Sewer contractors and city drainage departments must look inside buried pipes before they dig or reline them. They run their own machines and pay for every repair, so a day lost to a cut tether or a worn wheel costs them more than a somewhat higher price. They need a tethered, six-wheeled inspection crawler with a pan-and-rotate zoom camera. It is a premium product.

One crew lowers it through a street manhole, drives it up the pipe and brings the lens to the pipe's centre to survey the whole wall. It works in sewage, grit and rags, and sometimes under water. The driver must also see behind when reversing. Street locators tuned to 33 kHz must find the camera from above. If the crawler dies, the crew winches it out by its tether. Wheels must be changed, and a damaged tether cut back and refitted, on site with hand tools.

The existing reel and tether stay. The tether is 7 mm thick, with an aramid strength layer, two 1 mm² supply cores, an earth core, a screened data pair and a screened video pair.

| Need | Target or limit |
|---|---|
| Yearly volume | 120 |
| Pipe bore, lens at centre | 250 to 600 mm |
| Manhole opening | 600 mm |
| Length packed, tether turned up | at most 800 mm |
| Mass | at most 30 kg |
| Speed | at least 15 m/min |
| Pull on a wet, level pipe | at least 100 N |
| Tether length | 300 m |
| Supply at the reel; power at the crawler | 120 V DC; 160 W |
| Winching out by the tether | 1,000 N |
| Hand leaning on the camera head | 120 N |
| Clip-on accessory at the lens | 0.3 kg |
| Camera view | endless rotation; at least 100° to each side |
| Sealing | IP68, 10 m of water |

## Design

**What the pipe asks for**

The tyres' outer edges stand 85.5 mm from the middle. The pipe's centre then lies √(125² − 85.5²) = 91 mm above the wheels' standing plane in a 250 pipe, and √(300² − 85.5²) = 288 mm in a 600. The lens must cover that range, yet fold low enough for the small pipe. The other load cases are 1,000 N at the tail and 120 N on the head.

**Design decisions**

1. **Four wheels carry, six drive.** The end wheels are 115 mm across, with bevelled, grooved tyres. The middle wheels and the inner tyres are 84 mm, so they hang 15.5 mm above a flat floor. The belly is at 23 mm, so they meet a ridge first and drive over it.

2. **Two motors lie lengthwise.** Steering needs one drive a side. A 36 mm gear motor is 99 mm long with its shaft, and the hull is 88 mm wide, so it cannot lie across. Each motor turns its middle axle through a 2:1 bevel pair: 3 N m × 2, less losses, gives 5.7 N m at 55 rpm. That is π × 0.115 × 55 = 19.9 m/min.

3. **Small idlers link the axles.** One large idler between 27-tooth gears 121.5 mm apart would have a 42 mm tip radius. It would reach from 15.5 to 99.5 mm above the floor, but the hull runs from 23 to 87. Three 18-tooth idlers of module 1.5 fit, and an odd number keeps all wheels turning the same way. A chain would need a tensioner in the greased pocket.

4. **The hull is heavy on purpose.** With a friction of 0.6, 29.2 kg grips with 172 N. The motors can give 2 × 5.7 / 0.0575 = 198 N, so grip is the limit. The hull holds about 1 dm³ of metal: some 8.5 kg in brass and under 3 kg in aluminium. Brass it is, nickel-plated. The deck above is aluminium, to keep the weight low. Two brass weights of 0.97 kg, screwed to the tail's flanks, balance a hand on the folded head.

5. **A parallelogram raises the head.** A vertical slide with 285 mm of stroke will not fold into this height. Bars alone would tilt the head by up to 66°, and need another motor to level it. Two 312 mm side bars and a centre arm keep it level, and carry the lens from 67.5 to 352 mm. The arm also hides the cable.

6. **A worm holds the lift.** Head, carrier and accessory weigh about 3.6 kg, and the bars and arm 1.5 kg. Level, they need 3.6 × 9.81 × 0.312 + 1.5 × 9.81 × 0.156 = 13.3 N m. A 5 N m self-locking worm motor through 15:60 gears gives 19. Its clutch slips between 13 and 15 N m, so the shaft sees at most 60. With an even share, each bar then takes 30 N m on a 9 mm square: 3T/(4b²L), with b = 3.52 and L = 9, is 202 MPa. The bars' 304 yields at 215.

7. **The head rolls endlessly and swings.** A crossed roller bearing carries the roll, and a slip ring the leads. A fork holds the camera on two trunnions, which swings 120° each way; a pin stops it at 124° before the leads wind up. The motors give 0.68 N m at the roll and 0.55 at the swing. An accessory centred 60 mm from the swing axis needs 0.3 × 9.81 × 0.06 = 0.18 N m, and the rest is for seal friction. Six lamps ring the lens, and four sit in the fork's tips. The 33 kHz transmitter lies under a plastic pad, outside the metal.

8. **The tether hangs on two hinges.** An outside cable loop would snag and flex. Here the cores run dry along the pitch and yaw axes, through hollow pins, so a swing only twists them. The tether ends in a plug with a knurled nut.

9. **Every seal works both ways.** The housings hold 0.5 bar of dry air. In the street this pushes outward; at 10 m the water wins by 0.5 bar. Axles therefore get two lips back to back on a hardened track, and slow shafts get X-rings. The lift shaft's squares are turned to 11.4 mm over their corners, under the seated ring's 11.5 mm bore, so they cannot cut it.

10. **Power and picture share the long tether.** At 10.5 ohm, 160 W draws 1.54 A and leaves 104 V. An isolated converter that works down to 66 V makes 48 V for the drives, and the main board makes 24 V. Analogue video goes only as far as a modem in the hull; the reel needs its twin.

**Making 120 a year**

- Hull, side covers, tail weights, deck and carrier: milled from solid; the fork is turned first. A cast hull would still need every seat and sealing face milled, and a porous wall would leak.
- Axles: 420 stainless, turned, hardened at the seal track and ground. They step down both ways from a collar, so nothing is pressed over the track.
- Rims, pins and coupling: turned or milled stainless, with bronze for the knuckle and nut.
- Wheel and lift gears: hobbed, case-hardened steel.
- Lift bars, cover strips and knuckle cover: laser-cut stainless.
- Tyres: moulded nitrile, bonded to the rims. They are the only pieces that need moulds.
- Bought: motors, bevel gears, bearings, seals, slip ring, zoom block, converter, modem and connectors.

**From bench to street**

1. Slide the axles in with their gears and bearings, then add idlers, motors and side covers.
2. Thread the cores through the hinges on the bench, then fit the coupling, converter, modem and main board.
3. Lay the deck beside the hull, plug in its six leads and screw it down.
4. Fit bars, arm and carrier, and plug in the lift cable. It has a plug at each end, so it is replaced without soldering.
5. Build the head from the back and screw it to the carrier.
6. Fit tether plug, tail weights and wheels, fill with air and test under water.

In service, one central M5 screw frees a whole wheel. Two spanners, 22 and 24 mm, open the tether plug.

**Check against the brief**

The tether plug's removable insert, asked for below, is not yet in the model that follows. It holds up the release, and so do the bars' squares and the proof that the lift's worm stands its clutch.

- Pipe bore: met. The lens covers 67.5 to 352 mm against 91 to 288, and the 204 mm width over the disc screws clears a 250 pipe, which is 215 wide at the lowest of them.
- Manhole: met, lowered lengthwise. Folded, it is 204 mm wide and under 150 high, or 253 across the corners.
- Packed length: met, about 724 mm.
- Mass: estimated at 29.2 kg with the tail weights, cables, grease and potting not counted; to be weighed.
- Speed: met, 19.9 m/min at rated motor speed.
- Pull: to be tested. It needs a friction of 100/286 = 0.35.
- Tether length: supply voltage met; picture to be tested over 300 m, with the modem's twin added to the reel. The brief keeps the reel as it is, so the buyer must agree to the twin; no answer is in yet.
- Power: to be measured, under a cap in the controller. The drives take 2 × 1.1 A × 48 V = 106 W at rated load, but at their 2 A peaks they would take 192 W. The controller therefore holds the 48 V side at 3 A, or 144 W, which is 160 W at the crawler if the converter loses a tenth. That loss is assumed, so the cap must be set from a measured one. It throttles the drives first. The lift takes up to 36 W and all else about 20, so the drives keep at least 88 W. That costs no pull, since the tyres slip below rated torque, only some speed while the lift runs.
- Winching: to be tested. In a straight pull each hinge pin carries 500 N; with the tether 30° aside one carries about 1.1 kN, or 21 MPa in an 8 mm pin. The motors turn backward freely. The grip on the aramid is unproven.
- Hand on the head: missed if it leans to one side, as the bars' squares then yield; otherwise to be tested. With the bars level it asks (120 × 0.312 + 13.3) / 4 = 12.7 N m of the clutch, which holds 13, enough if the head weighs no more than estimated; one that slipped at 10 would let the head sink below about 38° of lift. At 15 N m it slips, before the bars' squares, evenly loaded, yield at 15 × 215 / 202 = 16. A pinion tooth then sees 2 kN, about 670 MPa at its root, which case-hardened steel stands, and the retaining compound could hold the pinion on its shaft alone, at 12 MPa. The bought worm must still be shown to stand 15 N m at rest. A hand 45 mm to one side can put 120 × 0.312 + 13.3 / 2 = 44 N m on one bar, or 297 MPa: the bars need a stronger steel or longer squares. Pressed on the lens when folded, 306 mm ahead of the front axle, the head and its accessory tip the crawler with 120 × 0.306 + 1 = 37.7 N m. Without tail weights, 27.2 kg centred on the middle axle would hold it down with only 27.2 × 9.81 × 0.1215 = 32.4. The weights add 1.93 × 9.81 × 0.326 = 6.2, which makes 38.6. The margin is narrow and the centre of mass is estimated from volumes, so this too must be tried. The centre arm sees about 1 kN, a low stress.
- Accessory: to be tested. The motors can carry it, but the head offers only the lens ring's 2.5 mm rim to clip it to, and no supply for it. The ring needs a proper catch, and the buyer must say what the accessory draws.
- View: met, endless and 120° each way.
- Rear view and locating: a rear camera, a rear lamp and the transmitter are fitted; range to be tested. A tether that pulls upward crosses the rear camera's view. How much it hides must be worked out, and the camera moved aside if need be.
- Sealing: to be tested.
- Wheel change: met with hand tools. Worn tyres are replaced with their rims.
- Tether repair: missed. Two spanners open the plug, but its contact insert is potted in, so the cores cannot be rejoined on site with hand tools. The insert must be made removable, with contacts that a hand tool can crimp. How the shell then holds and keys it has to be worked out; its sealing and the refit by hand are then to be tested.
- Volume: suits machining; not costed.

Weak spots still open:

- The head has no brakes, only high gear ratios, and the camera has a little over 1° of play. Its hold on the accessory with the power off is to be tried.
- Aluminium on plated brass relies on jointing compound, with no anode. One must be added, or the joint proved in sewage.
- The lift's driver chip is estimated at 125 °C if peak current is held; the controller must cut that short.
- The tip lamps must be plugged in with the supply off; a label must say so.

design.py (build123d, millimetres) builds the pieces and their assembly, and ends with product, the parts list, where each made piece names the folder of its shop programs. Its other words: bodies: what moves as one, the first standing still; joins: how the copies of a body hold; joints: a tree, each at 0 in the pose drawn; stops: copies that meet at the end of a range; loops: pins that close a linkage; couples: gears, screws, belts and cables; rolls: how it runs on the floor; cables: drawn only; order: each copy with the way it comes from, and how far; show: about six seconds of the product at work; along: threaded on before the wire is fixed; yearly: how many are made in a year; spec: the ratings, loads, sizes and flows of such a product; drives: what moves each axis; tools: tool points with their payload. Part 1 of 5:

FILE: design.py
"""Tethered sewer inspection crawler: six driven wheels, an electric parallel lift, a pan-and-rotate zoom head."""

from functools import cache
from math import acos, atan2, cos, degrees, hypot, pi, radians, sin, tan

from build123d import *

# The tractor drives toward -y. Its left side is +x; the right side is the left one turned half round.


def polar(radius, angle):
    return radius * cos(radians(angle)), radius * sin(radians(angle))


def corners(a, b):
    return [(i * a, j * b) for i in (-1, 1) for j in (-1, 1)]


def symmetric(half):
    """A whole outline from its half at x > 0."""
    return [*half, *[(-x, *rest) for x, *rest in half[::-1]]]


# Screws, by thread size; all screws, pivot pins and threaded rings go in with medium threadlocker, which also keeps sewage out of their threads
PITCH = {2: 0.4, 2.5: 0.45, 3: 0.5, 4: 0.7, 5: 0.8, 6: 1, 8: 1.25}
CLEARANCE = {2: 2.4, 2.5: 2.9, 3: 3.4, 4: 4.5, 5: 5.5}
CAP_HEAD = {2: 3.8, 2.5: 4.5, 3: 5.5, 4: 7, 5: 8.5, 6: 10}
SPOT_FACE = {2: 4.2, 2.5: 5, 3: 6, 4: 7.5}
SUNK_HEAD = 2.24  # ISO 10642: head to thread
LEAD = 0.5  # lead-in of seats and shaft ends
PRESS, SLIP = 0.01, 0.03  # on a shaft's diameter: over for a press fit, under for a slip fit
PINION_PLAY = 0.05  # over, in the D bore of a pinion: the flat drives, retaining compound keeps it on
TIGHT, SNUG = 0.02, 0.01  # under, in the seat of a pressed bush or dowel, and of a pressed ball bearing (K7)
DOWEL_PLAY, BONDED = 0.03, 0.02  # over, in the hole that slips on a dowel; play of a seat with retaining compound

# Cord seals: cord, groove width, groove depth, groove's middle from the opening
BIG_CORD, SMALL_CORD = (1.5, 2, 1.15, 3), (1.2, 1.5, 0.9, 2)
# X-rings seal the slow shafts both ways, against the water and the 0.5 bar of fill air: cord, groove width, groove depth, the bore's play on the shaft
X_CORD, X_WIDE, X_DEEP, X_PLAY = 1.78, 2, 1.55, 0.15

# Wheel train, in a greased pocket in each side of the hull
MODULE, AXLE_TEETH, IDLER_TEETH, BACKLASH = 1.5, 27, 18, 0.08
AXLE_MESH, IDLER_MESH = MODULE * (AXLE_TEETH + IDLER_TEETH) / 2, MODULE * IDLER_TEETH
AXLE_PITCH = 2 * AXLE_MESH + 2 * IDLER_MESH
AXLES = [-AXLE_PITCH, 0, AXLE_PITCH]
IDLERS = [way * (AXLE_MESH + k * IDLER_MESH) for way in (-1, 1) for k in range(3)]
AXLE_D, COLLAR_D, GEAR_W, GEAR_GAP = 12, 18, 9, 1
INNER_BEARING, OUTER_BEARING, AXLE_SEAL = (12, 24, 6), (15, 28, 7), (14, 24, 7)  # 6901, 6902, DIN 3760 with two lips back to back
GRIT_LIP = (AXLE_SEAL[0] + 1, 1)  # bore, thickness: keeps the seal in and the gravel out
SHIM = (AXLE_D + 0.1, 18, GEAR_GAP)  # DIN 988, picked on the bench for 0.05 to 0.15 of end play
IDLER_PIN, IDLER_PIN_DEEP = (7.98, 20), 6  # 8 f7: the running play comes off the pin
IDLER_BUSH, BUSH_OVER = (8, 12, 10), 0.03  # ISO 2795: sold oversize outside, its bore closes to H7 in an H7 seat
KEY, KEY_SEAT, KEYWAY_TO, GEAR_KEY_L, HUB_KEY_L = 4, 2.5, 7.8, 8, 10  # DIN 6885
POCKET_R, POCKET_WAIST, POCKET_BLEND = 23, 16.5, 6.5

# Hull
WHEEL_D = 115
AXLE_Z = WHEEL_D / 2
BELLY, HULL_TOP, NOSE, TAIL = 23, 87, -160, 245
NOSE_HALF, HULL_HALF, TAIL_HALF = 50, 44, 39
RECESS_Y, RECESS_HALF, HORN_R, CORNER_R = -128.5, 23.5, 14, 8.5
CHIN_Z, CHIN_Y = 47, -135
BAY_HALF, BAY_FRONT, BAY_BACK, BAY_FLOOR = 23, -121, 237, 35
POCKET_X = HULL_HALF - GEAR_W - 2 * GEAR_GAP
GEAR_X = POCKET_X + GEAR_GAP
INNER_BEARING_X = POCKET_X - INNER_BEARING[2]
RELIEF_D = 20  # clears the bearings' inner rings
DECK_SCREW_X = 31.5
DECK_SCREWS = [(side * DECK_SCREW_X, y) for side in (-1, 1) for y in (-100, -38, 152, 228)]
DECK_DOWELS, DECK_DOWEL = [(-DECK_SCREW_X, -75), (DECK_SCREW_X, 190)], (4, 10)
PORT_D, VALVE_AT = 16, (12, 79.5)  # in the tail; the port passes the tether's cores with their plugs and earth tag
PORT_GROMMET = (3.8, PORT_D + 0.4, 5, 19)  # slit, it goes round the cores afterwards and grips them: bore, outside as free, length, flange
CONVERTER, CONVERTER_Y, CONVERTER_SCREWS, CONVERTER_SEAT = (37, 58, 12.7), 200, corners(13.1, 23.6), 5  # quarter brick, cooled by the bay's floor
MODEM, MODEM_AT, MODEM_SCREWS = (26, 52, 13), (-9, 142), [(0, -21), (0, 21)]  # potted, cooled by the bay's floor
RESISTOR, RESISTOR_AT, RESISTOR_HOLE = (16, 21, 5), (14, 140), 5  # TO-247, placed by its screw
EARTH_AT, EARTH_TAG = (14, 152), (6, 10, 0.8)  # the tether's earth core has a screw of its own in the bay's floor: the tag's ring, reach and thickness
# A weight on each of the tail's flanks keeps the rear wheels down when a hand leans on the folded head: out, along and high; its middle; the bevel that slides past pipe joints; the screws' grip
TAIL_WEIGHT, TAIL_WEIGHT_MID, WEIGHT_BEVEL, WEIGHT_GRIP, WEIGHT_SCREWS = (30, 68, 60), (206, 56), 12, 10, corners(16, 16)

# Side covers
COVER_END, COVER_LOW, COVER_T, BOSS_D, BOSS_H = 153, 27, NOSE_HALF - HULL_HALF, 36, 16
COVER_SCREWS = [*[p for y in (22, 57, 92) for p in corners(y, 24)], (-146.5, 22), (146.5, 22)]
JACK_HOLES = [(-74.5, 24), (74.5, -24)]  # two cover screws in these lift the cover off its seal

# Deck: lid, cradle and humps in one piece
LID_TOP, CRADLE_TOP, HUMP_TOP, SHOULDER_Z = 97, 124, 144, 134
CRADLE_HALF, LOBE_Y, SCALLOP_Y, SCALLOP_HALF, BROW_Y, BROW_Z = 39, -120, -108.5, 14, -107, 109
LUG_IN, LUG_OUT, CREST_X = 16, 27, 22
HUMP_FOOT, HUMP_FRONT, HUMP_BACK, HUMP_HEEL = -16, 9, 190, 214
VAULT_FRONT, VAULT_STEP, VAULT_TOP, VAULT_LOW = -100, 146, 121, 110
REAR_EYES = [(-10, 99), (10, 99)]
# The lift cable's angled plug lies in a trough that drains to the tail, under a hood that is flush with the humps
DECK_SOCKET_Y, TROUGH_D, DRAIN_W, PLUG_RISE, PLUG_REACH = 224, 20, 10, 19, 20
HOOD_FRONT, HOOD_HALF, HOOD_RAMP, HOOD_HEEL, TUNNEL_W, TUNNEL_TOP = 192, LUG_IN - 0.2, 232, 129, 12, 141.5
HOOD_SCREWS, HOOD_SEAT = [(side * 11.5, y) for side in (-1, 1) for y in (199, 238)], 5
# The deck's leads lie side by side under the vault's roof, in a clip, and turn back at the front
LEADS_Z, LEADS_TURN_Y, LEAD_CLIP, LEAD_CLIP_AT, CLIP_WALL = 118.5, -72, (18, 10, 5), (-13.5, 72), 0.8
CLAW_X, CLAW_Y, CLAW_W, CLAW_L, CLAW_SEAT, CLAW_EDGE = 17, -70.5, 19, 41, 6, 0.8
CLAW_SCREWS = [(12, k * 12) for k in (-1, 0, 1)]

# Wheels, along the axle from the middle of the tractor
TYRE_IN, RING_IN, RING_OUT, MAIN_FACE, MIDDLE_FACE = 52, 70, 77, 96, 76
BASE_R, INNER_SEAT_R, SEAT_R, BEVEL_R, CREST, CREST_W = 42, 34, 31, 41, 81.5, 4
GROOVES, GROOVE_W, GROOVE_DEEP = 24, 2, 2.5
DISC_R, DISC_T, PILOT_D, PILOT_H = 34, 4, 20, 2
DISC_SCREWS = [polar(26, 120 * k) for k in range(3)]
RIM_HOLES, RIM_HOLE_D = [polar(19.5, 60 + 120 * k) for k in range(3)], 16
WHEEL_SEAT_X = HULL_HALF + BOSS_H + 1

# Drive motors and bevel pairs
BEVEL_MODULE, BEVEL_PINION, BEVEL_WHEEL, BEVEL_W = 1.25, 16, 32, 7
MOTOR_X, MOTOR_Y, MOTOR_D, MOTOR_L, MOTOR_PILOT = 3, 34, 36, 80, (22, 2)
MOTOR_SCREWS = [polar(14, 45 + 90 * k) for k in range(4)]
MOTOR_SHAFT, MOTOR_FLAT, MOTOR_OUT = 8, 7, 19
DRIVE_AXLE_END, BEVEL_KEY_X, BEVEL_SET_X = 11.5, 18, 20.5
PINION_BEARING, BRACKET_Y = (12, 21, 5), 23  # 6801, on the pinion's hub
BRACKET_X, BRACKET_STEP, BRACKET_TOP, SHELF_T, SHELF_L = (-20.5, 22), (31.5, 75), 82, 6, 8
FOOT_SCREWS, SHELF_SCREWS = [(x, 27.5) for x in (-16.5, 18)], [(x, MOTOR_Y + SHELF_L / 2) for x in (-15, 15)]
FOOT_DOWELS, FOOT_DOWEL = [(x, 27.5) for x in (-11, 12.5)], (3, 8)

# Boards
BOARD_T = 1.6
MAIN_BOARD, MAIN_BOARD_Y, TRAY_T, TRAY_H, TRAY_BOSS_D = (42, 148), -8, 3, 8, 8
MAIN_BOARD_SCREWS = corners(16, 69)
TRAY_SCREWS = [(way * x, way * y - MAIN_BOARD_Y) for way in (1, -1) for x, y in SHELF_SCREWS]
MAIN_PLUGS = {"converter": (-15, 56), "bus": (-7, 55.5), "modem": (3, 55), "left motor": (0, 67), "right motor": (0, -67), "lift motor": (-11, 45), "lower limit": (14, 45), "upper limit": (14, 38), "lift cable": (0, 30),
              "rear camera": (-12, 38), "rear lamp": (2, 38), "brake resistor": (14.5, 56)}
HEAD_PLUGS = {"slip ring": (16, 0), "swivel motor": (-17.5, -7), "zoom block": (-6, -18), "ring": (5, -18), "tip upper": (0, 18), "tip lower": (0, -11), "sonde": (-17, 6), "home switch": (16, 9.5)}
RING_PLUG = (19.5, -6)
HEAD_BOARD, HEAD_BOARD_HOLE, HEAD_BOARD_SCREWS, SPACER = 46, 8, corners(18, 18), (2.7, 5, 6)

# Lift
LIFT_Y, LIFT_Z, LIFT_L, LIFT_ANGLE, LIFT_TOP = 109, 107, 312, 59, 66
ARM_BACK, ARM_UP = 65, 28  # the centre arm's pivots from the bars'
BAR_X, BAR_T, BAR_W, BAR_FOOT_R, BAR_EYE_R, SQUARE = 40, 10, 18, 9.5, 11, 9
SHAFT_D, SHAFT_BUSH, THRUST_WASHER = 12, (12, 14, 14), (12.2, 19, 0.95)
SHAFT_SEAL_SEAT = SHAFT_D + 2 * X_DEEP
SQUARE_CORNERS, SEAL_LEAD_ANGLE, SEAL_LEAD_BLEND = 11.4, 20, 1  # the squares' corners pass inside the X-rings, which ride up a blended cone onto the journal (ISO 3601-2)
BAR_BUSH, ARM_BUSH = (10, 12, 10, 18), (8, 10, 10, 15)  # bore, outside, length, flange
PIVOT_PLAY = 0.1  # of the pins in these bushes, which run in sewage; soaked acetal takes up 0.02 of it
BAR_PIN_HEAD, ARM_PIN_HEAD, BAR_WASHER = (17, 3.5), (12, 3.5), (5.3, 15, 2)
ARM_W, ARM_WAIST, ARM_T, ARM_CHEST, ARM_EYE_R, ARM_STEP = 29.8, 26, 16, 10.5, 10, 128
CHEST_BEVEL, CHEST_SPAN = 3, (150, 285)  # along both front edges of the arm's upper part, with round run-outs
STRIP_W, STRIP_T, CHANNEL_W, STRIP_END = 13, 2, 10.5, 4.5  # the channel lets the lift cable's plugs through
BAR_STRIP = (40, LIFT_L - 29)  # let into each bar's front edge, which lies on the deck's ledge when folded
FRONT_STRIP, REAR_STRIP = (16, 125), (84, 304)
CABLE_FOOT, CABLE_IN, CABLE_CROSS, CABLE_OUT = (-20, 15), (26, 80), (94, 115), (272, 294)  # slots through the arm
LIFT_STOP, STOP_ALONG, STOP_OFF = LIFT_TOP + 2, 18, (BAR_W + CAP_HEAD[6]) / 2  # each bar meets a screw's head before the sector's teeth run out
STOP_Y, STOP_Z = LIFT_Y - polar(STOP_ALONG, LIFT_STOP)[0] + polar(STOP_OFF, 90 - LIFT_STOP)[0], LIFT_Z + polar(STOP_ALONG, LIFT_STOP)[1] + polar(STOP_OFF, 90 - LIFT_STOP)[1]
TROUGH_FLOOR = LIFT_Z + ARM_UP - PLUG_RISE  # the cable leaves its plug level with the centre arm's pivot
UPPER_Y, UPPER_Z = LIFT_Y - polar(LIFT_L, LIFT_ANGLE)[0], LIFT_Z + polar(LIFT_L, LIFT_ANGLE)[1]

# Lift drive
LIFT_MODULE, SECTOR_TEETH, SECTOR_CUT, LIFT_PINION, LIFT_SHIFT = 1, 60, 13, 15, 0.3
SECTOR_X, SECTOR_W, SECTOR_HUB_R, SECTOR_HUB_W, SECTOR_PIN = 10, 8, 11, 12, (5, 22)
PINION_BUSH, GEAR_SIDE, PLATE_T = (12, 14, 4), 0.5, 4  # carries the pinion's outer end; room beside the gears; the hanger's plate
MESH_ANGLE = -48
SECTOR_ANGLE = MESH_ANGLE + LIFT_TOP / 2 - LIFT_ANGLE
WORM_AT = polar(LIFT_MODULE * (SECTOR_TEETH + LIFT_PINION) / 2, MESH_ANGLE)
WORM_X, WORM_BOX, WORM_END, WORM_CAN, WORM_PILOT = SECTOR_X - GEAR_SIDE - PLATE_T, (58, 40, 28), 18, (28, 56), 18  # the pinion passes the pilot's bore
WORM_SCREWS = [(WORM_BOX[0] / 2 - WORM_END + a, b) for a, b in corners(24, 15)]
LIMITS, LIMIT_SWITCH, LIMIT_GAP, LIMIT_NUT = [polar(21, a) for a in (22, -118)], (4, 12), 0.5, (7, 2)  # lower, upper: each sees the sector 2 degrees before the end; M4 x 0.5
LIMIT_Z = SECTOR_X - WORM_X - LIMIT_GAP - LIMIT_SWITCH[1]
CEILING, FLANGE_FROM, FLANGE_TO, FLANGE_T = VAULT_LOW - LIFT_Z, 44, 92, 8
HANGER = [(-14, -25, 3), (7, -25, 4.5), (7, -48, 3), (66, -48, 3), (66, CEILING - FLANGE_T, 4.5), (FLANGE_TO, CEILING - FLANGE_T), (FLANGE_TO, CEILING), (34, CEILING, 4.5), (34, 12, 3), (12, 12, 3),
          (12, -11, 4.5), (-14, -11, 3)]
HANGER_W, ARM_FROM = PLATE_T + SECTOR_W + 2 * GEAR_SIDE + PINION_BUSH[2], PLATE_T + SECTOR_W + 2 * GEAR_SIDE
OUTRIGGER_R, POST_FROM, POST_TO = 10, 39, 47
HANGER_SCREWS, HANGER_DOWELS, HANGER_DOWEL = [(10.5, y) for y in (58, 78)], [(10.5, y) for y in (50, 86)], (4, 14)

# Carrier, from the bars' upper pivot
CARRIER_HALF, EAR_R, EAR_IN, FACE_Y, BACK_Y, CARRIER_TOP, TAIL_R = 39, 22, 23, -14, 22, 23, 11.5
ROLL_DROP, EAR_BLEND, FLANK_EDGE = 39.5, 6.5, 1.5

# Head: x across, y up, z forward from the carrier's face along the roll axis
BASE_L, BASE_HALF, BASE_LOW, BASE_SHOULDER, TAB_HALF, TAB_TOP = 29, 36, 31, 17.5, 22, 67
WELL, WELL_FLOOR, CARRIER_WELL, BASE_PILOT = (56, 24), 26.5, 22, 1.5
VENT, VENT_D = (8, 8), 3  # lets the fill air on to neck, fork and camera
# Micro-D connector, 15 ways (MIL-DTL-83513), one half on a ledge in each well: flange, body, shell, inner shell
MICRO_D_X, LEDGE, LEDGE_X, MICRO_D_SCREWS = -15, 5, (-24, -10), [(0, -9.1), (0, 9.1)]
MICRO_D_FLANGE, MICRO_D_BODY, MICRO_D_SHELL, MICRO_D_NOSE = (7.6, 23.5, 2.4), (6.8, 13.9, 4.5), (6.3, 13.9, 4.9), (4.7, 12.3, 4.7)
HEAD_DOWELS, HEAD_DOWEL, LIFT_SOCKET_Y = [(0, 38), (0, -24)], (4, 16), -6  # the dowels enter before the connector does
TAB_SCREWS = [(x, 57) for x in (-15, 15)]
CHIN_SCREWS, CHIN_GRIP = [(x, -23) for x in (-29, 29)], 12
NECK_R, NECK_BORE, NECK_END, NECK_SCREWS = 31, 47, 59.5, corners(17.5, 22)
ROLL_BEARING, ROLL_BEARING_Z, ROLL_TRACK_D, LOCK_THREAD, LOCK_L = (25, 41, 8), 46, 30, 44, 5
HEAD_MODULE, HEAD_PINION, ROLL_TEETH, SWIVEL_TEETH, HEAD_GEAR_W, HEAD_BACKLASH = 0.5, 18, 54, 48, 3, 0.02
ROLL_GEAR_Z, ROLL_GEAR_SCREWS, ROLL_GEAR_BORE, ROLL_PILOT_Z = 31.5, [polar(9.5, 45 * k) for k in range(8)], 13, 43
ROLL_MOTOR_X = HEAD_MODULE * (HEAD_PINION + ROLL_TEETH) / 2
HEAD_MOTOR, HEAD_MOTOR_PILOT, HEAD_SHAFT, HEAD_FLAT, HEAD_OUT = (16, 42), (6, 1), 3, 2.5, 8
HEAD_MOTOR_SCREWS = [(0, -6), (0, 6)]
SLIP_RING, SLIP_SEAT, SLIP_SCREWS = (12.4, 16), 12.5, [(0, -9), (0, 9)]
ROTOR_HUB, ROTOR_PLAY = (10, 9, 8), 0.2  # across, over its flat, long; the fill air passes by the play
HEAD_R, FLANGE_Z, FORK_Z, SPIGOT_R, SPIGOT_L = 48, 60, 65, 36, 5
FLANGE_SCREWS = corners(39.5, 16)  # a driver reaches them past the camera base
THROAT_Z, SWIVEL_Z, TIP_Z, CHEEK_IN, CHEEK_OUT = 128, 177, 206, 25, 39
FORK_PLAN = [(49, FORK_Z), (49, 120.5), (25.5, 131.5, 12), (21, TIP_Z, 10)]
CROWN = [(HEAD_R, FORK_Z), (HEAD_R, 141), (46.5, 197, 20), (43, TIP_Z)]  # outside of the cheek covers
CHEEK_COVER_HALF, CHEEK_SEAT = 27, 1.5
CHEEK_SCREWS = [(side * x, z) for side in (-1, 1) for x, z in ((20, 91), (20, 126), (19.5, 160), (16.5, 193))]
ROOM, ROOM_R, ROOM_FLOOR, NICHE_W, NICHE_FLOOR, HATCH_D = (54, 58), 14, 117, 26, 121.5, 20
TRACK_R, TRACK_FROM, TRACK_FLOOR, WIRE_HOLE = 13.5, 89.5, 33, (8, 92)  # the pocket in each cheek, and the hole for the camera's leads
SWIVEL_BEARING, SWIVEL_SEAL_Y, SWIVEL_PIN, TANG, TANG_L = (12, 18, 4), CHEEK_IN + 0.9, (3, 12), 7, 2.5
SWIVEL_RELIEF = (15.5, 0.2)  # clears the bearing's inner ring
SWIVEL_IDLERS = [SWIVEL_Z - k * HEAD_MODULE * SWIVEL_TEETH for k in (1, 2)]
SWIVEL_MOTOR_Z = SWIVEL_IDLERS[-1] - HEAD_MODULE * (SWIVEL_TEETH + HEAD_PINION) / 2
SWIVEL_STOP, STOP_PIN, STOP_R, STOP_BOSS_R, STOP_DEEP = 124, (3, 8), 8.5, 11, 3  # a pin in the swivel wheel runs in an arc in the cover, so the wires can't wind up
TANG_SEAL, TANG_SEAL_SEAT, END_PLAY = (3.5, 1), (5.6, 0.75), 0.1
# A magnet in the second idler, which turns as the camera does, passes a Hall switch when the camera looks straight ahead
MAGNET, MAGNET_R, HALL, HALL_SLOT, HALL_HOLE = (3, 2), 7, (4, 3, 1.5), (5, 2), (3, 119.5)
PAD, PAD_R, PAD_T, PAD_X, PAD_Z, PAD_SCREWS = (49, 36), 10, 5.5, 44, 92, [(18 * k, side * 12) for k in (-1, 0, 1) for side in (-1, 1)]
SONDE, SONDE_HOLE = (30, 14, 3), 5  # flat ferrite along the roll axis, so that its field lies along the pipe however the head is rolled
THROAT_PLATE, THROAT_T, THROAT_SCREWS = (54, 49), 2, corners(21.5, 19)
LED_D, LED_L, TIP_LED_L, TIP_LEDS = 8, 11, 7.5, corners(9.5, 33)
LED_FLANGE, LED_LEG, LEG_PITCH = (9, 2), (0.5, 3.5), 2.54  # the 8 mm lamp's own; the legs are cropped
CAP_Z, CAP_SEAT, CAP_SCREWS = TIP_Z - 5, 2, corners(16, 29.5)  # a cap on each cheek's tip takes the knocks round the lamps
TIP_LED_Z = TIP_Z - 1 - TIP_LED_L  # the lamps end 1 below the caps' faces
TIP_SEAT_D, TIP_SEAL, LEG_ROOM = 9.6, (LED_D, 1), (7, 5)  # each lamp's flange stands on a shoulder, under an O-ring; the room for its legs is potted
# The tip lamps' wires run in steel tubes, sunk in the tracks' floors below the gears; each slot opens into the fork's room
WIRE_TUBES, WIRE_TUBE, TUBE_Z, LEAD_HOLE_D = corners(12, 31), (1.6, 2, 72), 118, 2.1
TUBE_SLOT_W, TUBE_SLOT_FLOOR, TUBE_SLOT, TUBE_GATE = 2.5, 29.8, (108, 178), (108, 115.5)

# Camera: z along the lens from the swivel axis
SWIVEL_ANGLE, SWIVEL_RANGE = -20, 120
CAMERA_R, CAMERA_FLAT, CAMERA_BACK, BEZEL_Z, BEZEL_FRONT, BEZEL_R = 38, 24.5, -37, 21, 31, 35
RING_LEDS = [polar(29.5, side + a) for side in (0, 180) for a in (-36, 0, 36)]
BEZEL_SCREWS = [polar(30.5, side + a) for side in (0, 180) for a in (-18, 18)]
LENS_RING_R, LENS_THREAD, LENS_BORE, LENS_PROUD, WINDOW, WINDOW_Z = 24, 42, 34, 2.5, (38, 3), 24
NOTCHES, NOTCH_D = [polar(LENS_BORE / 2 + 0.5, 80 + 90 * k) for k in range(4)], 2.5
ZOOM, ZOOM_BARREL, ZOOM_Z, ZOOM_SCREWS = (41, 30, 46), 30, -32, [(-12, 0), (12, 0)]
ZOOM_ROOM, ZOOM_ROOM_R, ZOOM_ROOM_Y = (47, 35), 6.5, -2
WINDOW_SEAL, WINDOW_GROOVE_R, WINDOW_PLAY = (35, 1.5), 17.25, 0.1
LED_BOARD_R, LED_BOARD_FLAT, LED_BOARD_HOLE, LED_SEAT_Z = 34, 20.5, 31, BEZEL_Z - BOARD_T - 0.2
LED_RELIEF, FLANGE_SEAT = (6, 2.5), (9.2, 2.1)  # room for the lamps' solder joints, and in the bezel for their flanges
TRUNNION_THREAD, TRUNNION_BORE, TRUNNION_FLATS = 10, 7, 13  # the bore passes the leads' plugs

# Tether coupling, on a pitch and a yaw hinge. Each has one solid pin and one hollow, sealed one, and the tether's cores run loose and dry along both axes, so that a swing only twists them
HINGE_Z, YOKE_T, YOKE, YOKE_SCREWS, YOKE_LUG, EAR_T = AXLE_Z, 12, (70, 28), corners(29.5, 19), 11, 8
KNUCKLE, KNUCKLE_L, KNUCKLE_LOW, TONGUE_T, SLOT_BACK = 28, 28, 22, 18, 9
WIRE_WAY, RISER_D, CORE_D, BUNDLE_R, BEND_R = 7, 7.5, 1.3, 1.25, 6
HOLLOW_D, HOLLOW_L, HOLLOW_FLANGE, HOLLOW_PLAY, FLANGE_ROOM = 12, 12, (14, 1), 0.05, 14.5
PITCH_PIN_X, YAW_PIN_Z, HINGE_SEAL_FROM = 19.5, 15.3, 10.4  # the hollow pins' flanges and their X-rings' grooves, from the middle of the knuckle
SUMP_W, SUMP_FLOOR, SUMP_WAY_Z, SUMP_COVER_T, SUMP_COVER_FROM, SUMP_SCREWS = 8, 15, 19, 3, -9.5, [(side * 10, y) for side in (-1, 1) for y in (-4, 19)]
EAR_WAY_X, EAR_PLUG, YOKE_CHANNEL = 24.5, (16, 1.5, 6), 6  # the plug's thread, pitch and length; the channel's depth
PLUG_PITCH, PITCH_LOW, YAW_RANGE = 20, -10, 30  # the tether holds it up, and can pull it level or a little below
HINGE_Y = TAIL + YOKE_T + KNUCKLE / 2
HINGE_PIN, YAW_PIN = (8, 14), (8, 10)  # pressed in with sealing compound; the holes' rims are staked over their ends, which is not drawn
# Along the coupling, from the yaw pin
SOCKET_FROM, SOCKET_TO, NUT_THREAD, NUT_D, NUT_L = 14.5, 34, 30, 34, 15
NOSE_D, NOSE_L, SHELL_FLANGE, SHELL_D, SHELL_TO, SHELL_THREAD = 18, 9, (28, 3), 25, 66, 22
INSERT_D, INSERT_L, INSERT_KEY = 13, 12, (9, 8, 7)  # the key: across, over its flat, long
CONE_R, CONE_TO, CONE_BORE, WEDGE_D, WEDGE_L, TETHER_D, RELIEF_TO = 14, 98, 10, 15, 12, 7, 132
SHELL_FLATS, CONE_FLATS = (22, 41, 51), (24, 68, CONE_TO)  # for open spanners (ISO 272): across, from, to

UP, DOWN, LEFT, RIGHT, BACK, FORE = (0, 0, 1), (0, 0, -1), (1, 0, 0), (-1, 0, 0), (0, 1, 0), (0, -1, 0)
TOP_DOWN, BOTTOM_UP = (Align.CENTER, Align.CENTER, Align.MAX), (Align.CENTER, Align.CENTER, Align.MIN)


# Sketches and features that many pieces share


def outline(points, plane=Plane.XY):
    """A face through (x, y) corners; a third number rounds that corner."""
    area = sum(a[0] * b[1] - b[0] * a[1] for a, b in zip(points, [*points[1:], points[0]]))
    with BuildSketch() as sketch:
        Polygon(*[p[:2] for p in (points if area > 0 else points[::-1])], align=None)
        for x, y, radius in (p for p in points if len(p) > 2):
            fillet(sketch.vertices().sort_by_distance((x, y, 0))[0], radius)
    return plane * sketch.sketch


def panel(width, height, radius, plane=Plane.XY, at=(0, 0)):
    return outline([(at[0] + i * width / 2, at[1] + j * height / 2, radius) for i, j in ((-1, -1), (1, -1), (1, 1), (-1, 1))], plane)


def slot(a, b, width, plane=Plane.XY):
    """A slot between the centres a and b."""
    with BuildSketch(plane) as sketch:
        SlotCenterPoint(((a[0] + b[0]) / 2, (a[1] + b[1]) / 2), b, width)
    return sketch.sketch


def flatted(radius, flat, plane=Plane.XY, corner=3):
    """A circle with a flat above and below."""
    with BuildSketch(plane) as sketch:
        Circle(radius)
        Rectangle(4 * radius, 2 * flat, mode=Mode.INTERSECT)
        if corner:
            fillet([v for v in sketch.vertices() if abs(v.Y) > flat - 1e-3], corner)
    return sketch.sketch


def d_shape(d, flat):
    with BuildSketch() as sketch:
        Circle(d / 2)
        with Locations((flat, 0)):
            Rectangle(d, d, mode=Mode.SUBTRACT)
    return sketch.sketch


def section(profile):
    """The half section (radius, z) of a turned piece."""
    return outline(profile, Plane.XZ)


def grown(sketch, by):
    return Face(sketch.face().outer_wire().offset_2d(by))


def groove(opening, cord):
    """The groove of a cord seal round an opening."""
    return grown(opening, cord[3] + cord[1] / 2) - grown(opening, cord[3] - cord[1] / 2)


def facing(way, *points):
    """Places on a face that looks that way."""
    return Locations(*[Plane(origin=p, z_dir=way).location for p in points])


def bore(d, depth, lead=0.0):
    Cylinder(d / 2, depth, align=TOP_DOWN, mode=Mode.SUBTRACT)
    if lead:
        Cone(d / 2, d / 2 + lead, lead, align=TOP_DOWN, mode=Mode.SUBTRACT)


def tapped(d, depth):
    """A blind thread, drilled two and a half pitches deeper."""
    bore(d, depth)
    bore(d - PITCH[d], depth + 2.5 * PITCH[d])


def countersunk(d, depth):
    bore(CLEARANCE[d], depth, (SUNK_HEAD * d - CLEARANCE[d]) / 2)


def counterbored(d, depth, seat):
    bore(CLEARANCE[d], depth)
    bore(SPOT_FACE[d], seat)


def keyway(length):
    """A hub's keyway, toward +x."""
    Box(KEYWAY_TO, KEY, 2 * length, align=(Align.MIN, Align.CENTER, Align.CENTER), mode=Mode.SUBTRACT)


def key_seat(middle, length):
    return slot((0, middle - (length - KEY) / 2), (0, middle + (length - KEY) / 2), KEY, Plane.YZ.offset(AXLE_D / 2 - KEY_SEAT))


def flank(module, teeth, backlash, shift=0.0):
    """One side of a 20 degree involute tooth as (radius, half angle), from root to tip."""
    pitch, slant = module * teeth / 2, radians(20)
    base, root, tip = pitch * cos(slant), pitch - (1.25 - shift) * module, pitch + (1 + shift) * module
    half = (module * (pi / 2 + 2 * shift * tan(slant)) - backlash) / (2 * pitch) + tan(slant) - slant
    start = max(base, root + 0.3 * module)
    points = [(r, degrees(half - tan(acos(base / r)) + acos(base / r))) for r in (start, (start + tip) / 2, tip)]
    return [(root, points[0][1] + degrees(0.2 * module / root)), *points]


def gear(module, teeth, backlash, shift=0.0):
    """A spur gear's outline, with a tooth on +x."""
    side = flank(module, teeth, backlash, shift)
    edges = []
    for k in range(teeth):
        a = 360 * k / teeth
        rise, fall = [polar(r, a - h) for r, h in side], [polar(r, a + h) for r, h in side[::-1]]
        root = [fall[-1], polar(side[0][0], a + 180 / teeth), polar(side[0][0], a + 360 / teeth - side[0][1])]
        edges += [Edge.make_line(*rise[:2]), Edge.make_three_point_arc(*rise[1:]), Edge.make_three_point_arc(rise[-1], polar(side[-1][0], a), fall[0]),
                  Edge.make_three_point_arc(*fall[:3]), Edge.make_line(*fall[2:]), Edge.make_three_point_arc(*root)]
    return Face(Wire(edges))


def meshed(phase, teeth, toward, other):
    """The turn of a gear of `other` teeth that lies `toward` of a gear turned by `phase`."""
    return toward + 180 + 180 / other - (phase - toward) * teeth / other


def ring_profile(inside, outside, start, end, lead=0.3):
    a, b = inside / 2, outside / 2
    return [(a + lead, start), (b - lead, start), (b, start + lead), (b, end - lead), (b - lead, end), (a + lead, end), (a, end - lead), (a, start + lead)]


# Chassis

SIDE = Plane((0, 0, AXLE_Z), x_dir=BACK, z_dir=LEFT)  # x along the tractor, z out along the left axles
SIDES = [SIDE, SIDE.rotated((0, 0, 180))]
NOSE_PLAN = [(RECESS_HALF, RECESS_Y, CORNER_R), (RECESS_HALF, NOSE, HORN_R), (NOSE_HALF, NOSE, 2)]
TAIL_PLAN = [(TAIL_HALF, COVER_END + 10, CORNER_R), (TAIL_HALF, TAIL, 4)]


def bay(front=BAY_FRONT, back=BAY_BACK, plane=Plane.XY):
    return panel(2 * BAY_HALF, back - front, CORNER_R, plane, (0, (front + back) / 2))


@cache
def gear_pocket():
    with BuildSketch() as pocket:
        Rectangle(2 * AXLE_PITCH, 2 * POCKET_WAIST)
        with Locations(*[(y, 0) for y in AXLES]):
            Circle(POCKET_R)
        fillet([v for v in pocket.vertices() if abs(abs(v.Y) - POCKET_WAIST) < 1e-3], POCKET_BLEND)
    return pocket.sketch


def make_chassis():
    with BuildPart() as hull:
        plan = [*NOSE_PLAN, (NOSE_HALF, -COVER_END - 0.2), (HULL_HALF, -COVER_END - 0.2), (HULL_HALF, COVER_END), *TAIL_PLAN]
        extrude(outline(symmetric(plan), Plane.XY.offset(BELLY)), HULL_TOP - BELLY)
        extrude(outline([(NOSE, CHIN_Z), (NOSE, BELLY), (CHIN_Y, BELLY)], Plane.YZ), NOSE_HALF, both=True, mode=Mode.SUBTRACT)
        # Motor bay, with the deck's seal and screws round it
        top = Plane.XY.offset(HULL_TOP)
        extrude(bay(plane=top), BAY_FLOOR - HULL_TOP, mode=Mode.SUBTRACT)
        extrude(top * groove(bay(), BIG_CORD), BIG_CORD[2], DOWN, mode=Mode.SUBTRACT)
        with facing(UP, *[(x, y, HULL_TOP) for x, y in DECK_SCREWS]):
            tapped(4, 7.5)
        with facing(UP, *[(x, y, HULL_TOP) for x, y in DECK_DOWELS]):
            bore(DECK_DOWEL[0] - TIGHT, 6, 0.3)
        with facing(UP, *[(way * x, way * y, BAY_FLOOR) for way in (1, -1) for x, y in FOOT_SCREWS]):
            tapped(4, 6.5)
        with facing(UP, *[(way * x, way * y, BAY_FLOOR) for way in (1, -1) for x, y in FOOT_DOWELS]):
            bore(FOOT_DOWEL[0] - TIGHT, FOOT_DOWEL[1] / 2 + 2)
        with facing(UP, *[(x, CONVERTER_Y + y, BAY_FLOOR) for x, y in CONVERTER_SCREWS], *[(MODEM_AT[0] + x, MODEM_AT[1] + y, BAY_FLOOR) for x, y in MODEM_SCREWS],
                    *[(*p, BAY_FLOOR) for p in (RESISTOR_AT, EARTH_AT)]):
            tapped(3, 6.5)
        # Gear pockets, with bearing seats, idler pins and the covers' seals and screws
        for side in SIDES:
            face, floor = side.offset(HULL_HALF), side.offset(POCKET_X)
            extrude(floor * gear_pocket(), HULL_HALF - POCKET_X, side.z_dir, mode=Mode.SUBTRACT)
            extrude(face * groove(gear_pocket(), BIG_CORD), BIG_CORD[2], -side.z_dir, mode=Mode.SUBTRACT)
            with Locations(*[face * Pos(p) for p in COVER_SCREWS]):
                tapped(4, 7.5)
            with Locations(*[floor * Pos(y, 0) for y in AXLES]):
                bore(INNER_BEARING[1], INNER_BEARING[2], LEAD)
                bore(RELIEF_D, INNER_BEARING[2] + 1)
            with Locations(floor):
                bore(RELIEF_D, POCKET_X - BAY_HALF)
            with Locations(*[floor * Pos(y, 0) for y in IDLERS]):
                bore(IDLER_PIN[0] - TIGHT, IDLER_PIN_DEEP, 0.3)
        # Tail: the tow yoke's screws, the port that it covers, and the fill valve's M8 x 1
        with facing(BACK, *[(x, TAIL, HINGE_Z + z) for x, z in YOKE_SCREWS]):
            tapped(5, 9.5)
        with facing(BACK, (0, TAIL, HINGE_Z)):
            bore(PORT_D, TAIL - BAY_BACK, LEAD)
        with facing(BACK, (VALVE_AT[0], TAIL, VALVE_AT[1])):
            bore(8, 14)
        # Tail weights
        for way in (LEFT, RIGHT):
            with facing(way, *[(way[0] * TAIL_HALF, TAIL_WEIGHT_MID[0] + y, TAIL_WEIGHT_MID[1] + z) for y, z in WEIGHT_SCREWS]):
                tapped(4, 7.5)
    return hull.part


def make_tail_weight():
    """The same above and below, so that one piece fits both flanks; x out from the hull, y to the tail."""
    out, along, high = TAIL_WEIGHT
    with BuildPart() as weight:
        plan = [(0, -along / 2), (out, -along / 2, 4), (out, along / 2 - WEIGHT_BEVEL, 4), (out - WEIGHT_BEVEL, along / 2, 4), (0, along / 2)]
        extrude(outline(plan), high / 2, both=True)
        with facing(LEFT, *[(out, y, z) for y, z in WEIGHT_SCREWS]):
            counterbored(4, out, out - WEIGHT_GRIP)
    return weight.part


def arm_pin_seat(y, z):
    """The arm pin slides through the right lug and screws into the left one."""
    with facing(RIGHT, (-LUG_OUT, y, z)):
        bore(ARM_BUSH[0], LUG_OUT - LUG_IN, 0.3)
    with facing(LEFT, (LUG_OUT, y, z)):
        bore(6, LUG_OUT - LUG_IN)


def trough(plane=Plane.XY):
    with BuildSketch(plane) as pocket:
        add(slot((0, DECK_SOCKET_Y), (0, TAIL + DRAIN_W), DRAIN_W))
        with Locations((0, DECK_SOCKET_Y)):
            Circle(TROUGH_D / 2)
    return pocket.sketch


def make_deck():
    """Its flange goes on the hull with jointing compound outside the cord, which keeps sewage from between aluminium and brass."""
    with BuildPart() as deck:
        lid = [*NOSE_PLAN, (NOSE_HALF, COVER_END - 12, 4), *TAIL_PLAN]
        extrude(outline(symmetric(lid), Plane.XY.offset(HULL_TOP)), LID_TOP - HULL_TOP)
        cradle = [(SCALLOP_HALF - 5, SCALLOP_Y, 12), (SCALLOP_HALF + 5, LOBE_Y, 14), (CRADLE_HALF, LOBE_Y, 11), TAIL_PLAN[-1]]
        extrude(outline(symmetric(cradle), Plane.XY.offset(LID_TOP)), CRADLE_TOP - LID_TOP)
        extrude(outline([(BROW_Y, CRADLE_TOP), (LOBE_Y, CRADLE_TOP), (LOBE_Y, BROW_Z)], Plane.YZ), CRADLE_HALF, both=True, mode=Mode.SUBTRACT)
        # Two humps guard the folded centre arm and carry its pivot
        hump = [(HUMP_FOOT - 10, LID_TOP), (HUMP_FOOT - 10, CRADLE_TOP), (HUMP_FOOT, CRADLE_TOP, 6), (HUMP_FRONT, HUMP_TOP, 6), (HUMP_BACK, HUMP_TOP, 6),
                (HUMP_HEEL, CRADLE_TOP, 6), (HUMP_HEEL + 10, CRADLE_TOP), (HUMP_HEEL + 10, LID_TOP)]
        for side in (-1, 1):
            extrude(outline(hump, Plane.YZ.offset(side * LUG_IN)), side * (CRADLE_HALF - LUG_IN))
            bevel = [(side * CREST_X, HUMP_TOP), (side * CRADLE_HALF, HUMP_TOP), (side * CRADLE_HALF, SHOULDER_Z)]
            extrude(outline(bevel, Plane.XZ.offset(-HUMP_FOOT)), TAIL, BACK, mode=Mode.SUBTRACT)
        # Vault over the main board and the lift drive
        under = Plane.XY.offset(HULL_TOP)
        extrude(bay(VAULT_FRONT, BAY_BACK, under), VAULT_LOW - HULL_TOP, mode=Mode.SUBTRACT)
        extrude(bay(VAULT_FRONT, VAULT_STEP, under), VAULT_TOP - HULL_TOP, mode=Mode.SUBTRACT)
        with facing(UP, *[(x, y, HUMP_TOP) for x, y in DECK_SCREWS]):
            counterbored(4, HUMP_TOP - HULL_TOP, HUMP_TOP - LID_TOP)
        with facing(DOWN, *[(x, y, HULL_TOP) for x, y in DECK_DOWELS]):
            bore(DECK_DOWEL[0] + 0.05, 6, 0.3)
        with facing(UP, *[(side * (CLAW_X + x), CLAW_Y + y, CRADLE_TOP) for side in (-1, 1) for x, y in CLAW_SCREWS]):
            tapped(4, 7.5)
        with facing(DOWN, *[(WORM_X + x, LIFT_Y + y, VAULT_LOW) for x, y in HANGER_SCREWS]):
            tapped(5, 9.5)
        with facing(DOWN, *[(WORM_X + x, LIFT_Y + y, VAULT_LOW) for x, y in HANGER_DOWELS]):
            bore(HANGER_DOWEL[0] + DOWEL_PLAY, HANGER_DOWEL[1] - FLANGE_T + 1, 0.3)
        # Lift shaft, stop screws and arm pin
        for way in (LEFT, RIGHT):
            with facing(way, (way[0] * CRADLE_HALF, LIFT_Y, LIFT_Z)):
                bore(SHAFT_BUSH[1], CRADLE_HALF - BAY_HALF)
                bore(SHAFT_SEAL_SEAT, X_WIDE, 0.3)
            with facing(way, (way[0] * CRADLE_HALF, STOP_Y, STOP_Z)):
                tapped(6, 11.5)
            with facing(way, (way[0] * CRADLE_HALF, LIFT_Y + ARM_BACK, LIFT_Z + ARM_UP)):
                bore(ARM_PIN_HEAD[0] + 1, CRADLE_HALF - LUG_OUT)
        arm_pin_seat(LIFT_Y + ARM_BACK, LIFT_Z + ARM_UP)
        # Trough, hood screws and M8 x 1 socket of the lift cable; M12 x 1 rear camera and lamp
        extrude(trough(Plane.XY.offset(TROUGH_FLOOR)), CRADLE_TOP - TROUGH_FLOOR, mode=Mode.SUBTRACT)
        with facing(UP, *[(x, y, CRADLE_TOP) for x, y in HOOD_SCREWS]):
            tapped(3, 6.5)
        with facing(UP, (0, DECK_SOCKET_Y, TROUGH_FLOOR)):
            bore(8, TROUGH_FLOOR - VAULT_LOW)
        with facing(BACK, *[(x, TAIL, z) for x, z in REAR_EYES]):
            bore(12, 14)
    return deck.part


def make_plug_hood():
    """Its ramp sheds roots and rags when the tractor is winched out; the lift cable leaves its tunnel between the humps"""
    with BuildPart() as hood:
        side = [(HOOD_FRONT, CRADLE_TOP), (TAIL, CRADLE_TOP), (TAIL, HOOD_HEEL), (HOOD_RAMP, HUMP_TOP), (HOOD_FRONT, HUMP_TOP)]
        extrude(outline(side, Plane.YZ), HOOD_HALF, both=True)
        extrude(slot((0, HOOD_FRONT), (0, DECK_SOCKET_Y + 1), TUNNEL_W, Plane.XY.offset(CRADLE_TOP)), TUNNEL_TOP - CRADLE_TOP, mode=Mode.SUBTRACT)
        with facing(UP, *[(x, y, HUMP_TOP) for x, y in HOOD_SCREWS]):
            counterbored(3, HUMP_TOP - CRADLE_TOP, HUMP_TOP - CRADLE_TOP - HOOD_SEAT)
    return hood.part


def make_claw():
    """The folded centre arm lies between these two, which take side knocks off its pins."""
    high = HUMP_TOP - CRADLE_TOP
    with BuildPart() as claw:
        extrude(outline([(0, 0), (CLAW_W, 0), (CLAW_W, SHOULDER_Z - CRADLE_TOP, 1), (4.5, high + 1, 3), (0, high - 3, 3)], Plane.XZ), CLAW_L / 2, both=True)
        chamfer(claw.faces().filter_by(Axis.Y).edges(), CLAW_EDGE)
        with facing(UP, *[(x, y, high + 1) for x, y in CLAW_SCREWS]):
            counterbored(4, high + 1, high + 1 - CLAW_SEAT)
    return claw.part


def make_side_cover():
    """Its seals are pressed in from inside; it then slides over the bearings' outer rings (H7)."""
    with BuildPart() as cover:
        chin = (CHIN_Z - BELLY) / (CHIN_Y - NOSE)
        edge = [(-CHIN_Y + (COVER_LOW - BELLY) / chin, COVER_LOW - AXLE_Z), (COVER_END, CHIN_Z - chin * (-NOSE - COVER_END) - AXLE_Z), (COVER_END, HULL_TOP - 0.2 - AXLE_Z)]
        extrude(outline(symmetric(edge)), COVER_T)
        with Locations(*[(y, 0) for y in AXLES]):
            Cylinder(BOSS_D / 2, BOSS_H, align=BOTTOM_UP)
        with facing(DOWN, *[(y, 0, 0) for y in AXLES]):
            bore(OUTER_BEARING[1], OUTER_BEARING[2], LEAD)
            bore(AXLE_SEAL[1], BOSS_H - GRIT_LIP[1])
            bore(GRIT_LIP[0], BOSS_H)
        with facing(DOWN, *[(y, 0, OUTER_BEARING[2]) for y in AXLES]):
            bore(AXLE_SEAL[1], LEAD, 0.3)
        with facing(DOWN, *[(y, 0, 0) for y in IDLERS]):
            bore(IDLER_PIN[0] + 0.05, 3.5, 0.3)
        with facing(UP, *[(y, z, COVER_T) for y, z in COVER_SCREWS]):
            countersunk(4, COVER_T)
        with facing(UP, *[(y, z, COVER_T) for y, z in JACK_HOLES]):
            bore(4, COVER_T)
    return cover.part


# Running gear


SEAL_X = HULL_HALF + BOSS_H - GRIT_LIP[1] - AXLE_SEAL[2]
TRACK_X = (HULL_HALF + OUTER_BEARING[2], SEAL_X + AXLE_SEAL[2])


def axle_profile(start, face, stock=0.0):
    """It steps down both ways from the collar, so that nothing is pressed over the seal's hardened track and no lip meets a key seat.
    The bearings sit k5; gear, wheel and bevel wheel slip on. stock is left on what is ground."""
    seat, outer, track = ((d + 2 * stock) / 2 for d in (AXLE_D + PRESS, OUTER_BEARING[0] + PRESS, AXLE_SEAL[0]))
    slip, end = (AXLE_D - SLIP) / 2, face - PILOT_H
    inner = [(slip - LEAD, start), (slip, start + LEAD), (slip, INNER_BEARING_X - LEAD), (seat, INNER_BEARING_X)] if start < INNER_BEARING_X else [(seat - LEAD, start), (seat, start + LEAD)]
    return [(0, start), *inner, (seat, GEAR_X + GEAR_W), (COLLAR_D / 2, GEAR_X + GEAR_W), (COLLAR_D / 2, HULL_HALF), (outer, HULL_HALF), (outer, TRACK_X[0] - LEAD), (track, TRACK_X[0]),
            (track, TRACK_X[1]), (slip, WHEEL_SEAT_X), (slip, end - 1.5), (slip - 0.6, end), (0, end)]


END_AXLE, DRIVE_AXLE = axle_profile(INNER_BEARING_X, MAIN_FACE), axle_profile(DRIVE_AXLE_END, MIDDLE_FACE)
GEAR_KEY_X, MAIN_KEY_X, MIDDLE_KEY_X = GEAR_X + GEAR_W / 2, RING_IN + 6, WHEEL_SEAT_X + 5.5

END_KEYS = [(GEAR_KEY_X, GEAR_KEY_L), (MAIN_KEY_X, HUB_KEY_L)]
DRIVE_KEYS = [(BEVEL_KEY_X, HUB_KEY_L), (GEAR_KEY_X, GEAR_KEY_L), (MIDDLE_KEY_X, HUB_KEY_L)]
HUB_THREAD = 11.5


def axle(profile, keys):
    with BuildPart() as shaft:
        revolve(section(profile), Axis.Z)
        for middle, length in keys:
            extrude(key_seat(middle, length), KEY, mode=Mode.SUBTRACT)
        with facing(UP, (0, 0, profile[-1][1])):
            tapped(5, HUB_THREAD)
    return shaft.part


def make_end_axle():
    return axle(END_AXLE, END_KEYS)


def make_drive_axle():
    return axle(DRIVE_AXLE, DRIVE_KEYS)


def gear_blank(module, teeth, inside, width, shift=0.0, lead=0.3):
    tip, hole = module * (teeth / 2 + 1 + shift), inside / 2
    return [(hole + lead, 0), (tip, 0), (tip, width), (hole + lead, width), (hole, width - lead), (hole, lead)]


def make_axle_gear():
    with BuildPart() as wheel:
        extrude(gear(MODULE, AXLE_TEETH, BACKLASH), GEAR_W)
        with facing(UP, (0, 0, GEAR_W)):
            bore(AXLE_D + SLIP, GEAR_W, 0.3)
        with facing(DOWN, (0, 0, 0)):
            bore(AXLE_D + SLIP, GEAR_W, 0.3)
        keyway(GEAR_W)
    return wheel.part


def make_idler_gear():
    with BuildPart() as wheel:
        extrude(gear(MODULE, IDLER_TEETH, BACKLASH), GEAR_W)
        with facing(UP, (0, 0, GEAR_W)):
            bore(IDLER_BUSH[1], GEAR_W, 0.3)
        with facing(DOWN, (0, 0, 0)):
            bore(IDLER_BUSH[1], GEAR_W, 0.3)
    return wheel.part


def hub_profile(face, start):
    """The bore of a rim, from the disc's pilot inward."""
    return [(PILOT_D / 2 + 0.3, face), (PILOT_D / 2, face - 0.3), (PILOT_D / 2, face - PILOT_H - 0.2), (AXLE_D / 2, face - PILOT_H - 0.2), (AXLE_D / 2, start + LEAD), (AXLE_D / 2 + LEAD, start)]


MAIN_RIM = [(INNER_SEAT_R - 4, RING_IN), (INNER_SEAT_R - 4, TYRE_IN), (INNER_SEAT_R - LEAD, TYRE_IN), (INNER_SEAT_R, TYRE_IN + LEAD), (INNER_SEAT_R, RING_IN), (BASE_R - LEAD, RING_IN),
            (BASE_R, RING_IN + LEAD), (BASE_R, RING_OUT), (SEAT_R, RING_OUT), (SEAT_R, MAIN_FACE - LEAD), (SEAT_R - LEAD, MAIN_FACE), *hub_profile(MAIN_FACE, RING_IN)]
MIDDLE_RIM = [(BOSS_D / 2 + 6, WHEEL_SEAT_X), (BOSS_D / 2 + 6, TYRE_IN), (SEAT_R - LEAD, TYRE_IN), (SEAT_R, TYRE_IN + LEAD), (SEAT_R, MIDDLE_FACE - LEAD), (SEAT_R - LEAD, MIDDLE_FACE),
              *hub_profile(MIDDLE_FACE, WHEEL_SEAT_X)]
DISC = [(0, -PILOT_H), ((PILOT_D - SLIP) / 2 - 0.3, -PILOT_H), ((PILOT_D - SLIP) / 2, 0.3 - PILOT_H), ((PILOT_D - SLIP) / 2, 0), (DISC_R, 0), (DISC_R, DISC_T - 1.5), (DISC_R - 1.5, DISC_T), (0, DISC_T)]
BOND = 0.03  # glue line under a tyre
MAIN_TYRE = [(SEAT_R + BOND, RING_OUT), (BASE_R, RING_OUT), (AXLE_Z, CREST, 2), (AXLE_Z, CREST + CREST_W, 3), (BEVEL_R, MAIN_FACE, 4), (SEAT_R + BOND, MAIN_FACE)]
INNER_TYRE = [(INNER_SEAT_R + BOND, TYRE_IN), (BASE_R, TYRE_IN, 3), (BASE_R, RING_IN, 0.5), (INNER_SEAT_R + BOND, RING_IN)]
MIDDLE_TYRE = [(SEAT_R + BOND, TYRE_IN), (BASE_R, TYRE_IN, 3), (BASE_R, RING_IN - 3, 6), (DISC_R + 1, MIDDLE_FACE, 2), (SEAT_R + BOND, MIDDLE_FACE)]


def make_main_rim():
    with BuildPart() as rim:
        revolve(section(MAIN_RIM), Axis.Z)
        keyway(MAIN_FACE)
        with facing(UP, *[(x, y, MAIN_FACE) for x, y in DISC_SCREWS]):
            tapped(4, 7.5)
        with facing(UP, *[(x, y, MAIN_FACE) for x, y in RIM_HOLES]):
            bore(RIM_HOLE_D, MAIN_FACE - RING_IN)
    return rim.part


def make_middle_rim():
    with BuildPart() as rim:
        revolve(section(MIDDLE_RIM), Axis.Z)
        keyway(MIDDLE_FACE)
        with facing(UP, *[(x, y, MIDDLE_FACE) for x, y in DISC_SCREWS]):
            tapped(4, 7.5)
    return rim.part


def make_wheel_disc():
    with BuildPart() as disc:
        revolve(section(DISC), Axis.Z)
        with facing(UP, (0, 0, DISC_T)):
            countersunk(5, DISC_T + PILOT_H)
        with facing(UP, *[(x, y, DISC_T) for x, y in DISC_SCREWS]):
            bore(CLEARANCE[4], DISC_T)
    return disc.part


def make_main_tyre():
    """Bevelled, to bear on the pipe's wall."""
    with BuildPart() as tyre:
        revolve(section(MAIN_TYRE), Axis.Z)
        floor = [(BEVEL_R - 1, MAIN_FACE + 0.5), (BEVEL_R + 1, MAIN_FACE - GROOVE_DEEP - 1), (AXLE_Z - GROOVE_DEEP, CREST + CREST_W - 1), (AXLE_Z + 1, CREST + 1), (AXLE_Z + 1, MAIN_FACE + 0.5)]
        cut = extrude(section(floor), GROOVE_W / 2, both=True, mode=Mode.PRIVATE)
        with PolarLocations(0, GROOVES):
            add(cut, mode=Mode.SUBTRACT)
    return tyre.part


def make_inner_tyre():
    with BuildPart() as tyre:
        revolve(section(INNER_TYRE), Axis.Z)
    return tyre.part


def make_middle_tyre():
    with BuildPart() as tyre:
        revolve(section(MIDDLE_TYRE), Axis.Z)
    return tyre.part


def make_motor_bracket():
    """A bulkhead for one drive motor and its pinion's bearing, dowelled to the bay's floor, with a shelf for the tray."""
    with BuildPart() as bracket:
        side = [(BRACKET_Y, BAY_FLOOR), (MOTOR_Y, BAY_FLOOR), (MOTOR_Y, BRACKET_TOP - SHELF_T), (MOTOR_Y + SHELF_L, BRACKET_TOP - SHELF_T), (MOTOR_Y + SHELF_L, BRACKET_TOP),
                (BRACKET_STEP[0], BRACKET_TOP), BRACKET_STEP, (BRACKET_Y, BRACKET_STEP[1])]
        extrude(outline(side, Plane.YZ.offset(BRACKET_X[0])), BRACKET_X[1] - BRACKET_X[0])
        with facing(BACK, (MOTOR_X, MOTOR_Y, AXLE_Z)):
            bore(MOTOR_PILOT[0], MOTOR_PILOT[1] + 0.2, 0.3)
        with facing(FORE, (MOTOR_X, BRACKET_Y, AXLE_Z)):
            bore(PINION_BEARING[1] + BONDED, PINION_BEARING[2], 0.3)
            bore(PINION_BEARING[1] - 3, MOTOR_Y - BRACKET_Y)
        with facing(FORE, *[(MOTOR_X + x, BRACKET_Y, AXLE_Z + z) for x, z in MOTOR_SCREWS]):
            bore(CLEARANCE[3], MOTOR_Y - BRACKET_Y)
        with facing(DOWN, *[(x, y, BAY_FLOOR) for x, y in FOOT_SCREWS]):
            bore(CLEARANCE[4], BRACKET_STEP[1] - BAY_FLOOR)
        with facing(DOWN, *[(x, y, BAY_FLOOR) for x, y in FOOT_DOWELS]):
            bore(FOOT_DOWEL[0] + DOWEL_PLAY, FOOT_DOWEL[1] / 2, 0.3)
        with facing(UP, *[(x, y, BRACKET_TOP) for x, y in SHELF_SCREWS]):
            bore(3, SHELF_T)
    return bracket.part


def make_board_tray():
    with BuildPart() as tray:
        extrude(panel(*MAIN_BOARD, 4), TRAY_T)
        with Locations(*MAIN_BOARD_SCREWS):
            Cylinder(TRAY_BOSS_D / 2, TRAY_H, align=BOTTOM_UP)
        with facing(UP, *[(x, y, TRAY_H) for x, y in MAIN_BOARD_SCREWS]):
            bore(3, TRAY_H)
        with facing(UP, *[(x, y, TRAY_T) for x, y in TRAY_SCREWS]):
            countersunk(3, TRAY_T)
    return tray.part


def make_main_board():
    with BuildPart() as board:
        extrude(panel(*MAIN_BOARD, 3), BOARD_T)
        with Locations(*MAIN_BOARD_SCREWS):
            Hole(3.2 / 2)
    return board.part


# Lift

SHAFT_END, SHAFT_THREAD = BAR_X + BAR_T - 0.5, 10
SHAFT_R, SQUARE_R = (SHAFT_D - SLIP) / 2, SQUARE_CORNERS / 2
JOURNAL_END = BAR_X - (SHAFT_R - SQUARE_R) / tan(radians(SEAL_LEAD_ANGLE))
SHAFT_HALF = [(JOURNAL_END, SHAFT_R, SEAL_LEAD_BLEND), (BAR_X, SQUARE_R), (SHAFT_END - LEAD, SQUARE_R), (SHAFT_END, SQUARE_R - LEAD), (SHAFT_END, 0)]
LIFT_SHAFT = [(r, z, *blend) for z, r, *blend in symmetric(SHAFT_HALF)]
SECTOR_PIN_ANGLE = SECTOR_ANGLE + 90 - (180 - LIFT_ANGLE)  # from the bars


def make_lift_shaft():
    """From bar that is sold quenched and tempered, as for pump shafts: its squares carry the clutch's 60 N m. Their edges are deburred, and the X-rings go on with silicone grease."""
    with BuildPart() as shaft:
        revolve(section(LIFT_SHAFT), Axis.Z)
        for way in (UP, DOWN):
            with facing(way, (0, 0, way[2] * SHAFT_END)):
                tapped(5, SHAFT_THREAD)
                with PolarLocations((SQUARE - SLIP + SHAFT_D) / 2, 4):
                    Box(SHAFT_D, SHAFT_D, SHAFT_END - BAR_X, align=TOP_DOWN, mode=Mode.SUBTRACT)
        with facing((*polar(1, SECTOR_PIN_ANGLE), 0), (0, 0, SECTOR_X + SECTOR_HUB_W / 2)):
            Cylinder(SECTOR_PIN[0] / 2, 2 * SHAFT_D, mode=Mode.SUBTRACT)
    return shaft.part


def sector_blank():
    """The hub and the fan that carries the teeth."""
    half, tip = SECTOR_CUT * 180 / SECTOR_TEETH, LIFT_MODULE * (SECTOR_TEETH / 2 + 1 - LIFT_SHIFT)
    with BuildSketch() as blank:
        Polygon((0, 0), polar(2 * tip, -half), polar(2 * tip, half), align=None)
        Circle(tip, mode=Mode.INTERSECT)
        Circle(SECTOR_HUB_R)
        fillet([v for v in blank.vertices() if abs(hypot(v.X, v.Y) - SECTOR_HUB_R) < 1e-3 and v.X > 0], 4.5)
    return blank.sketch
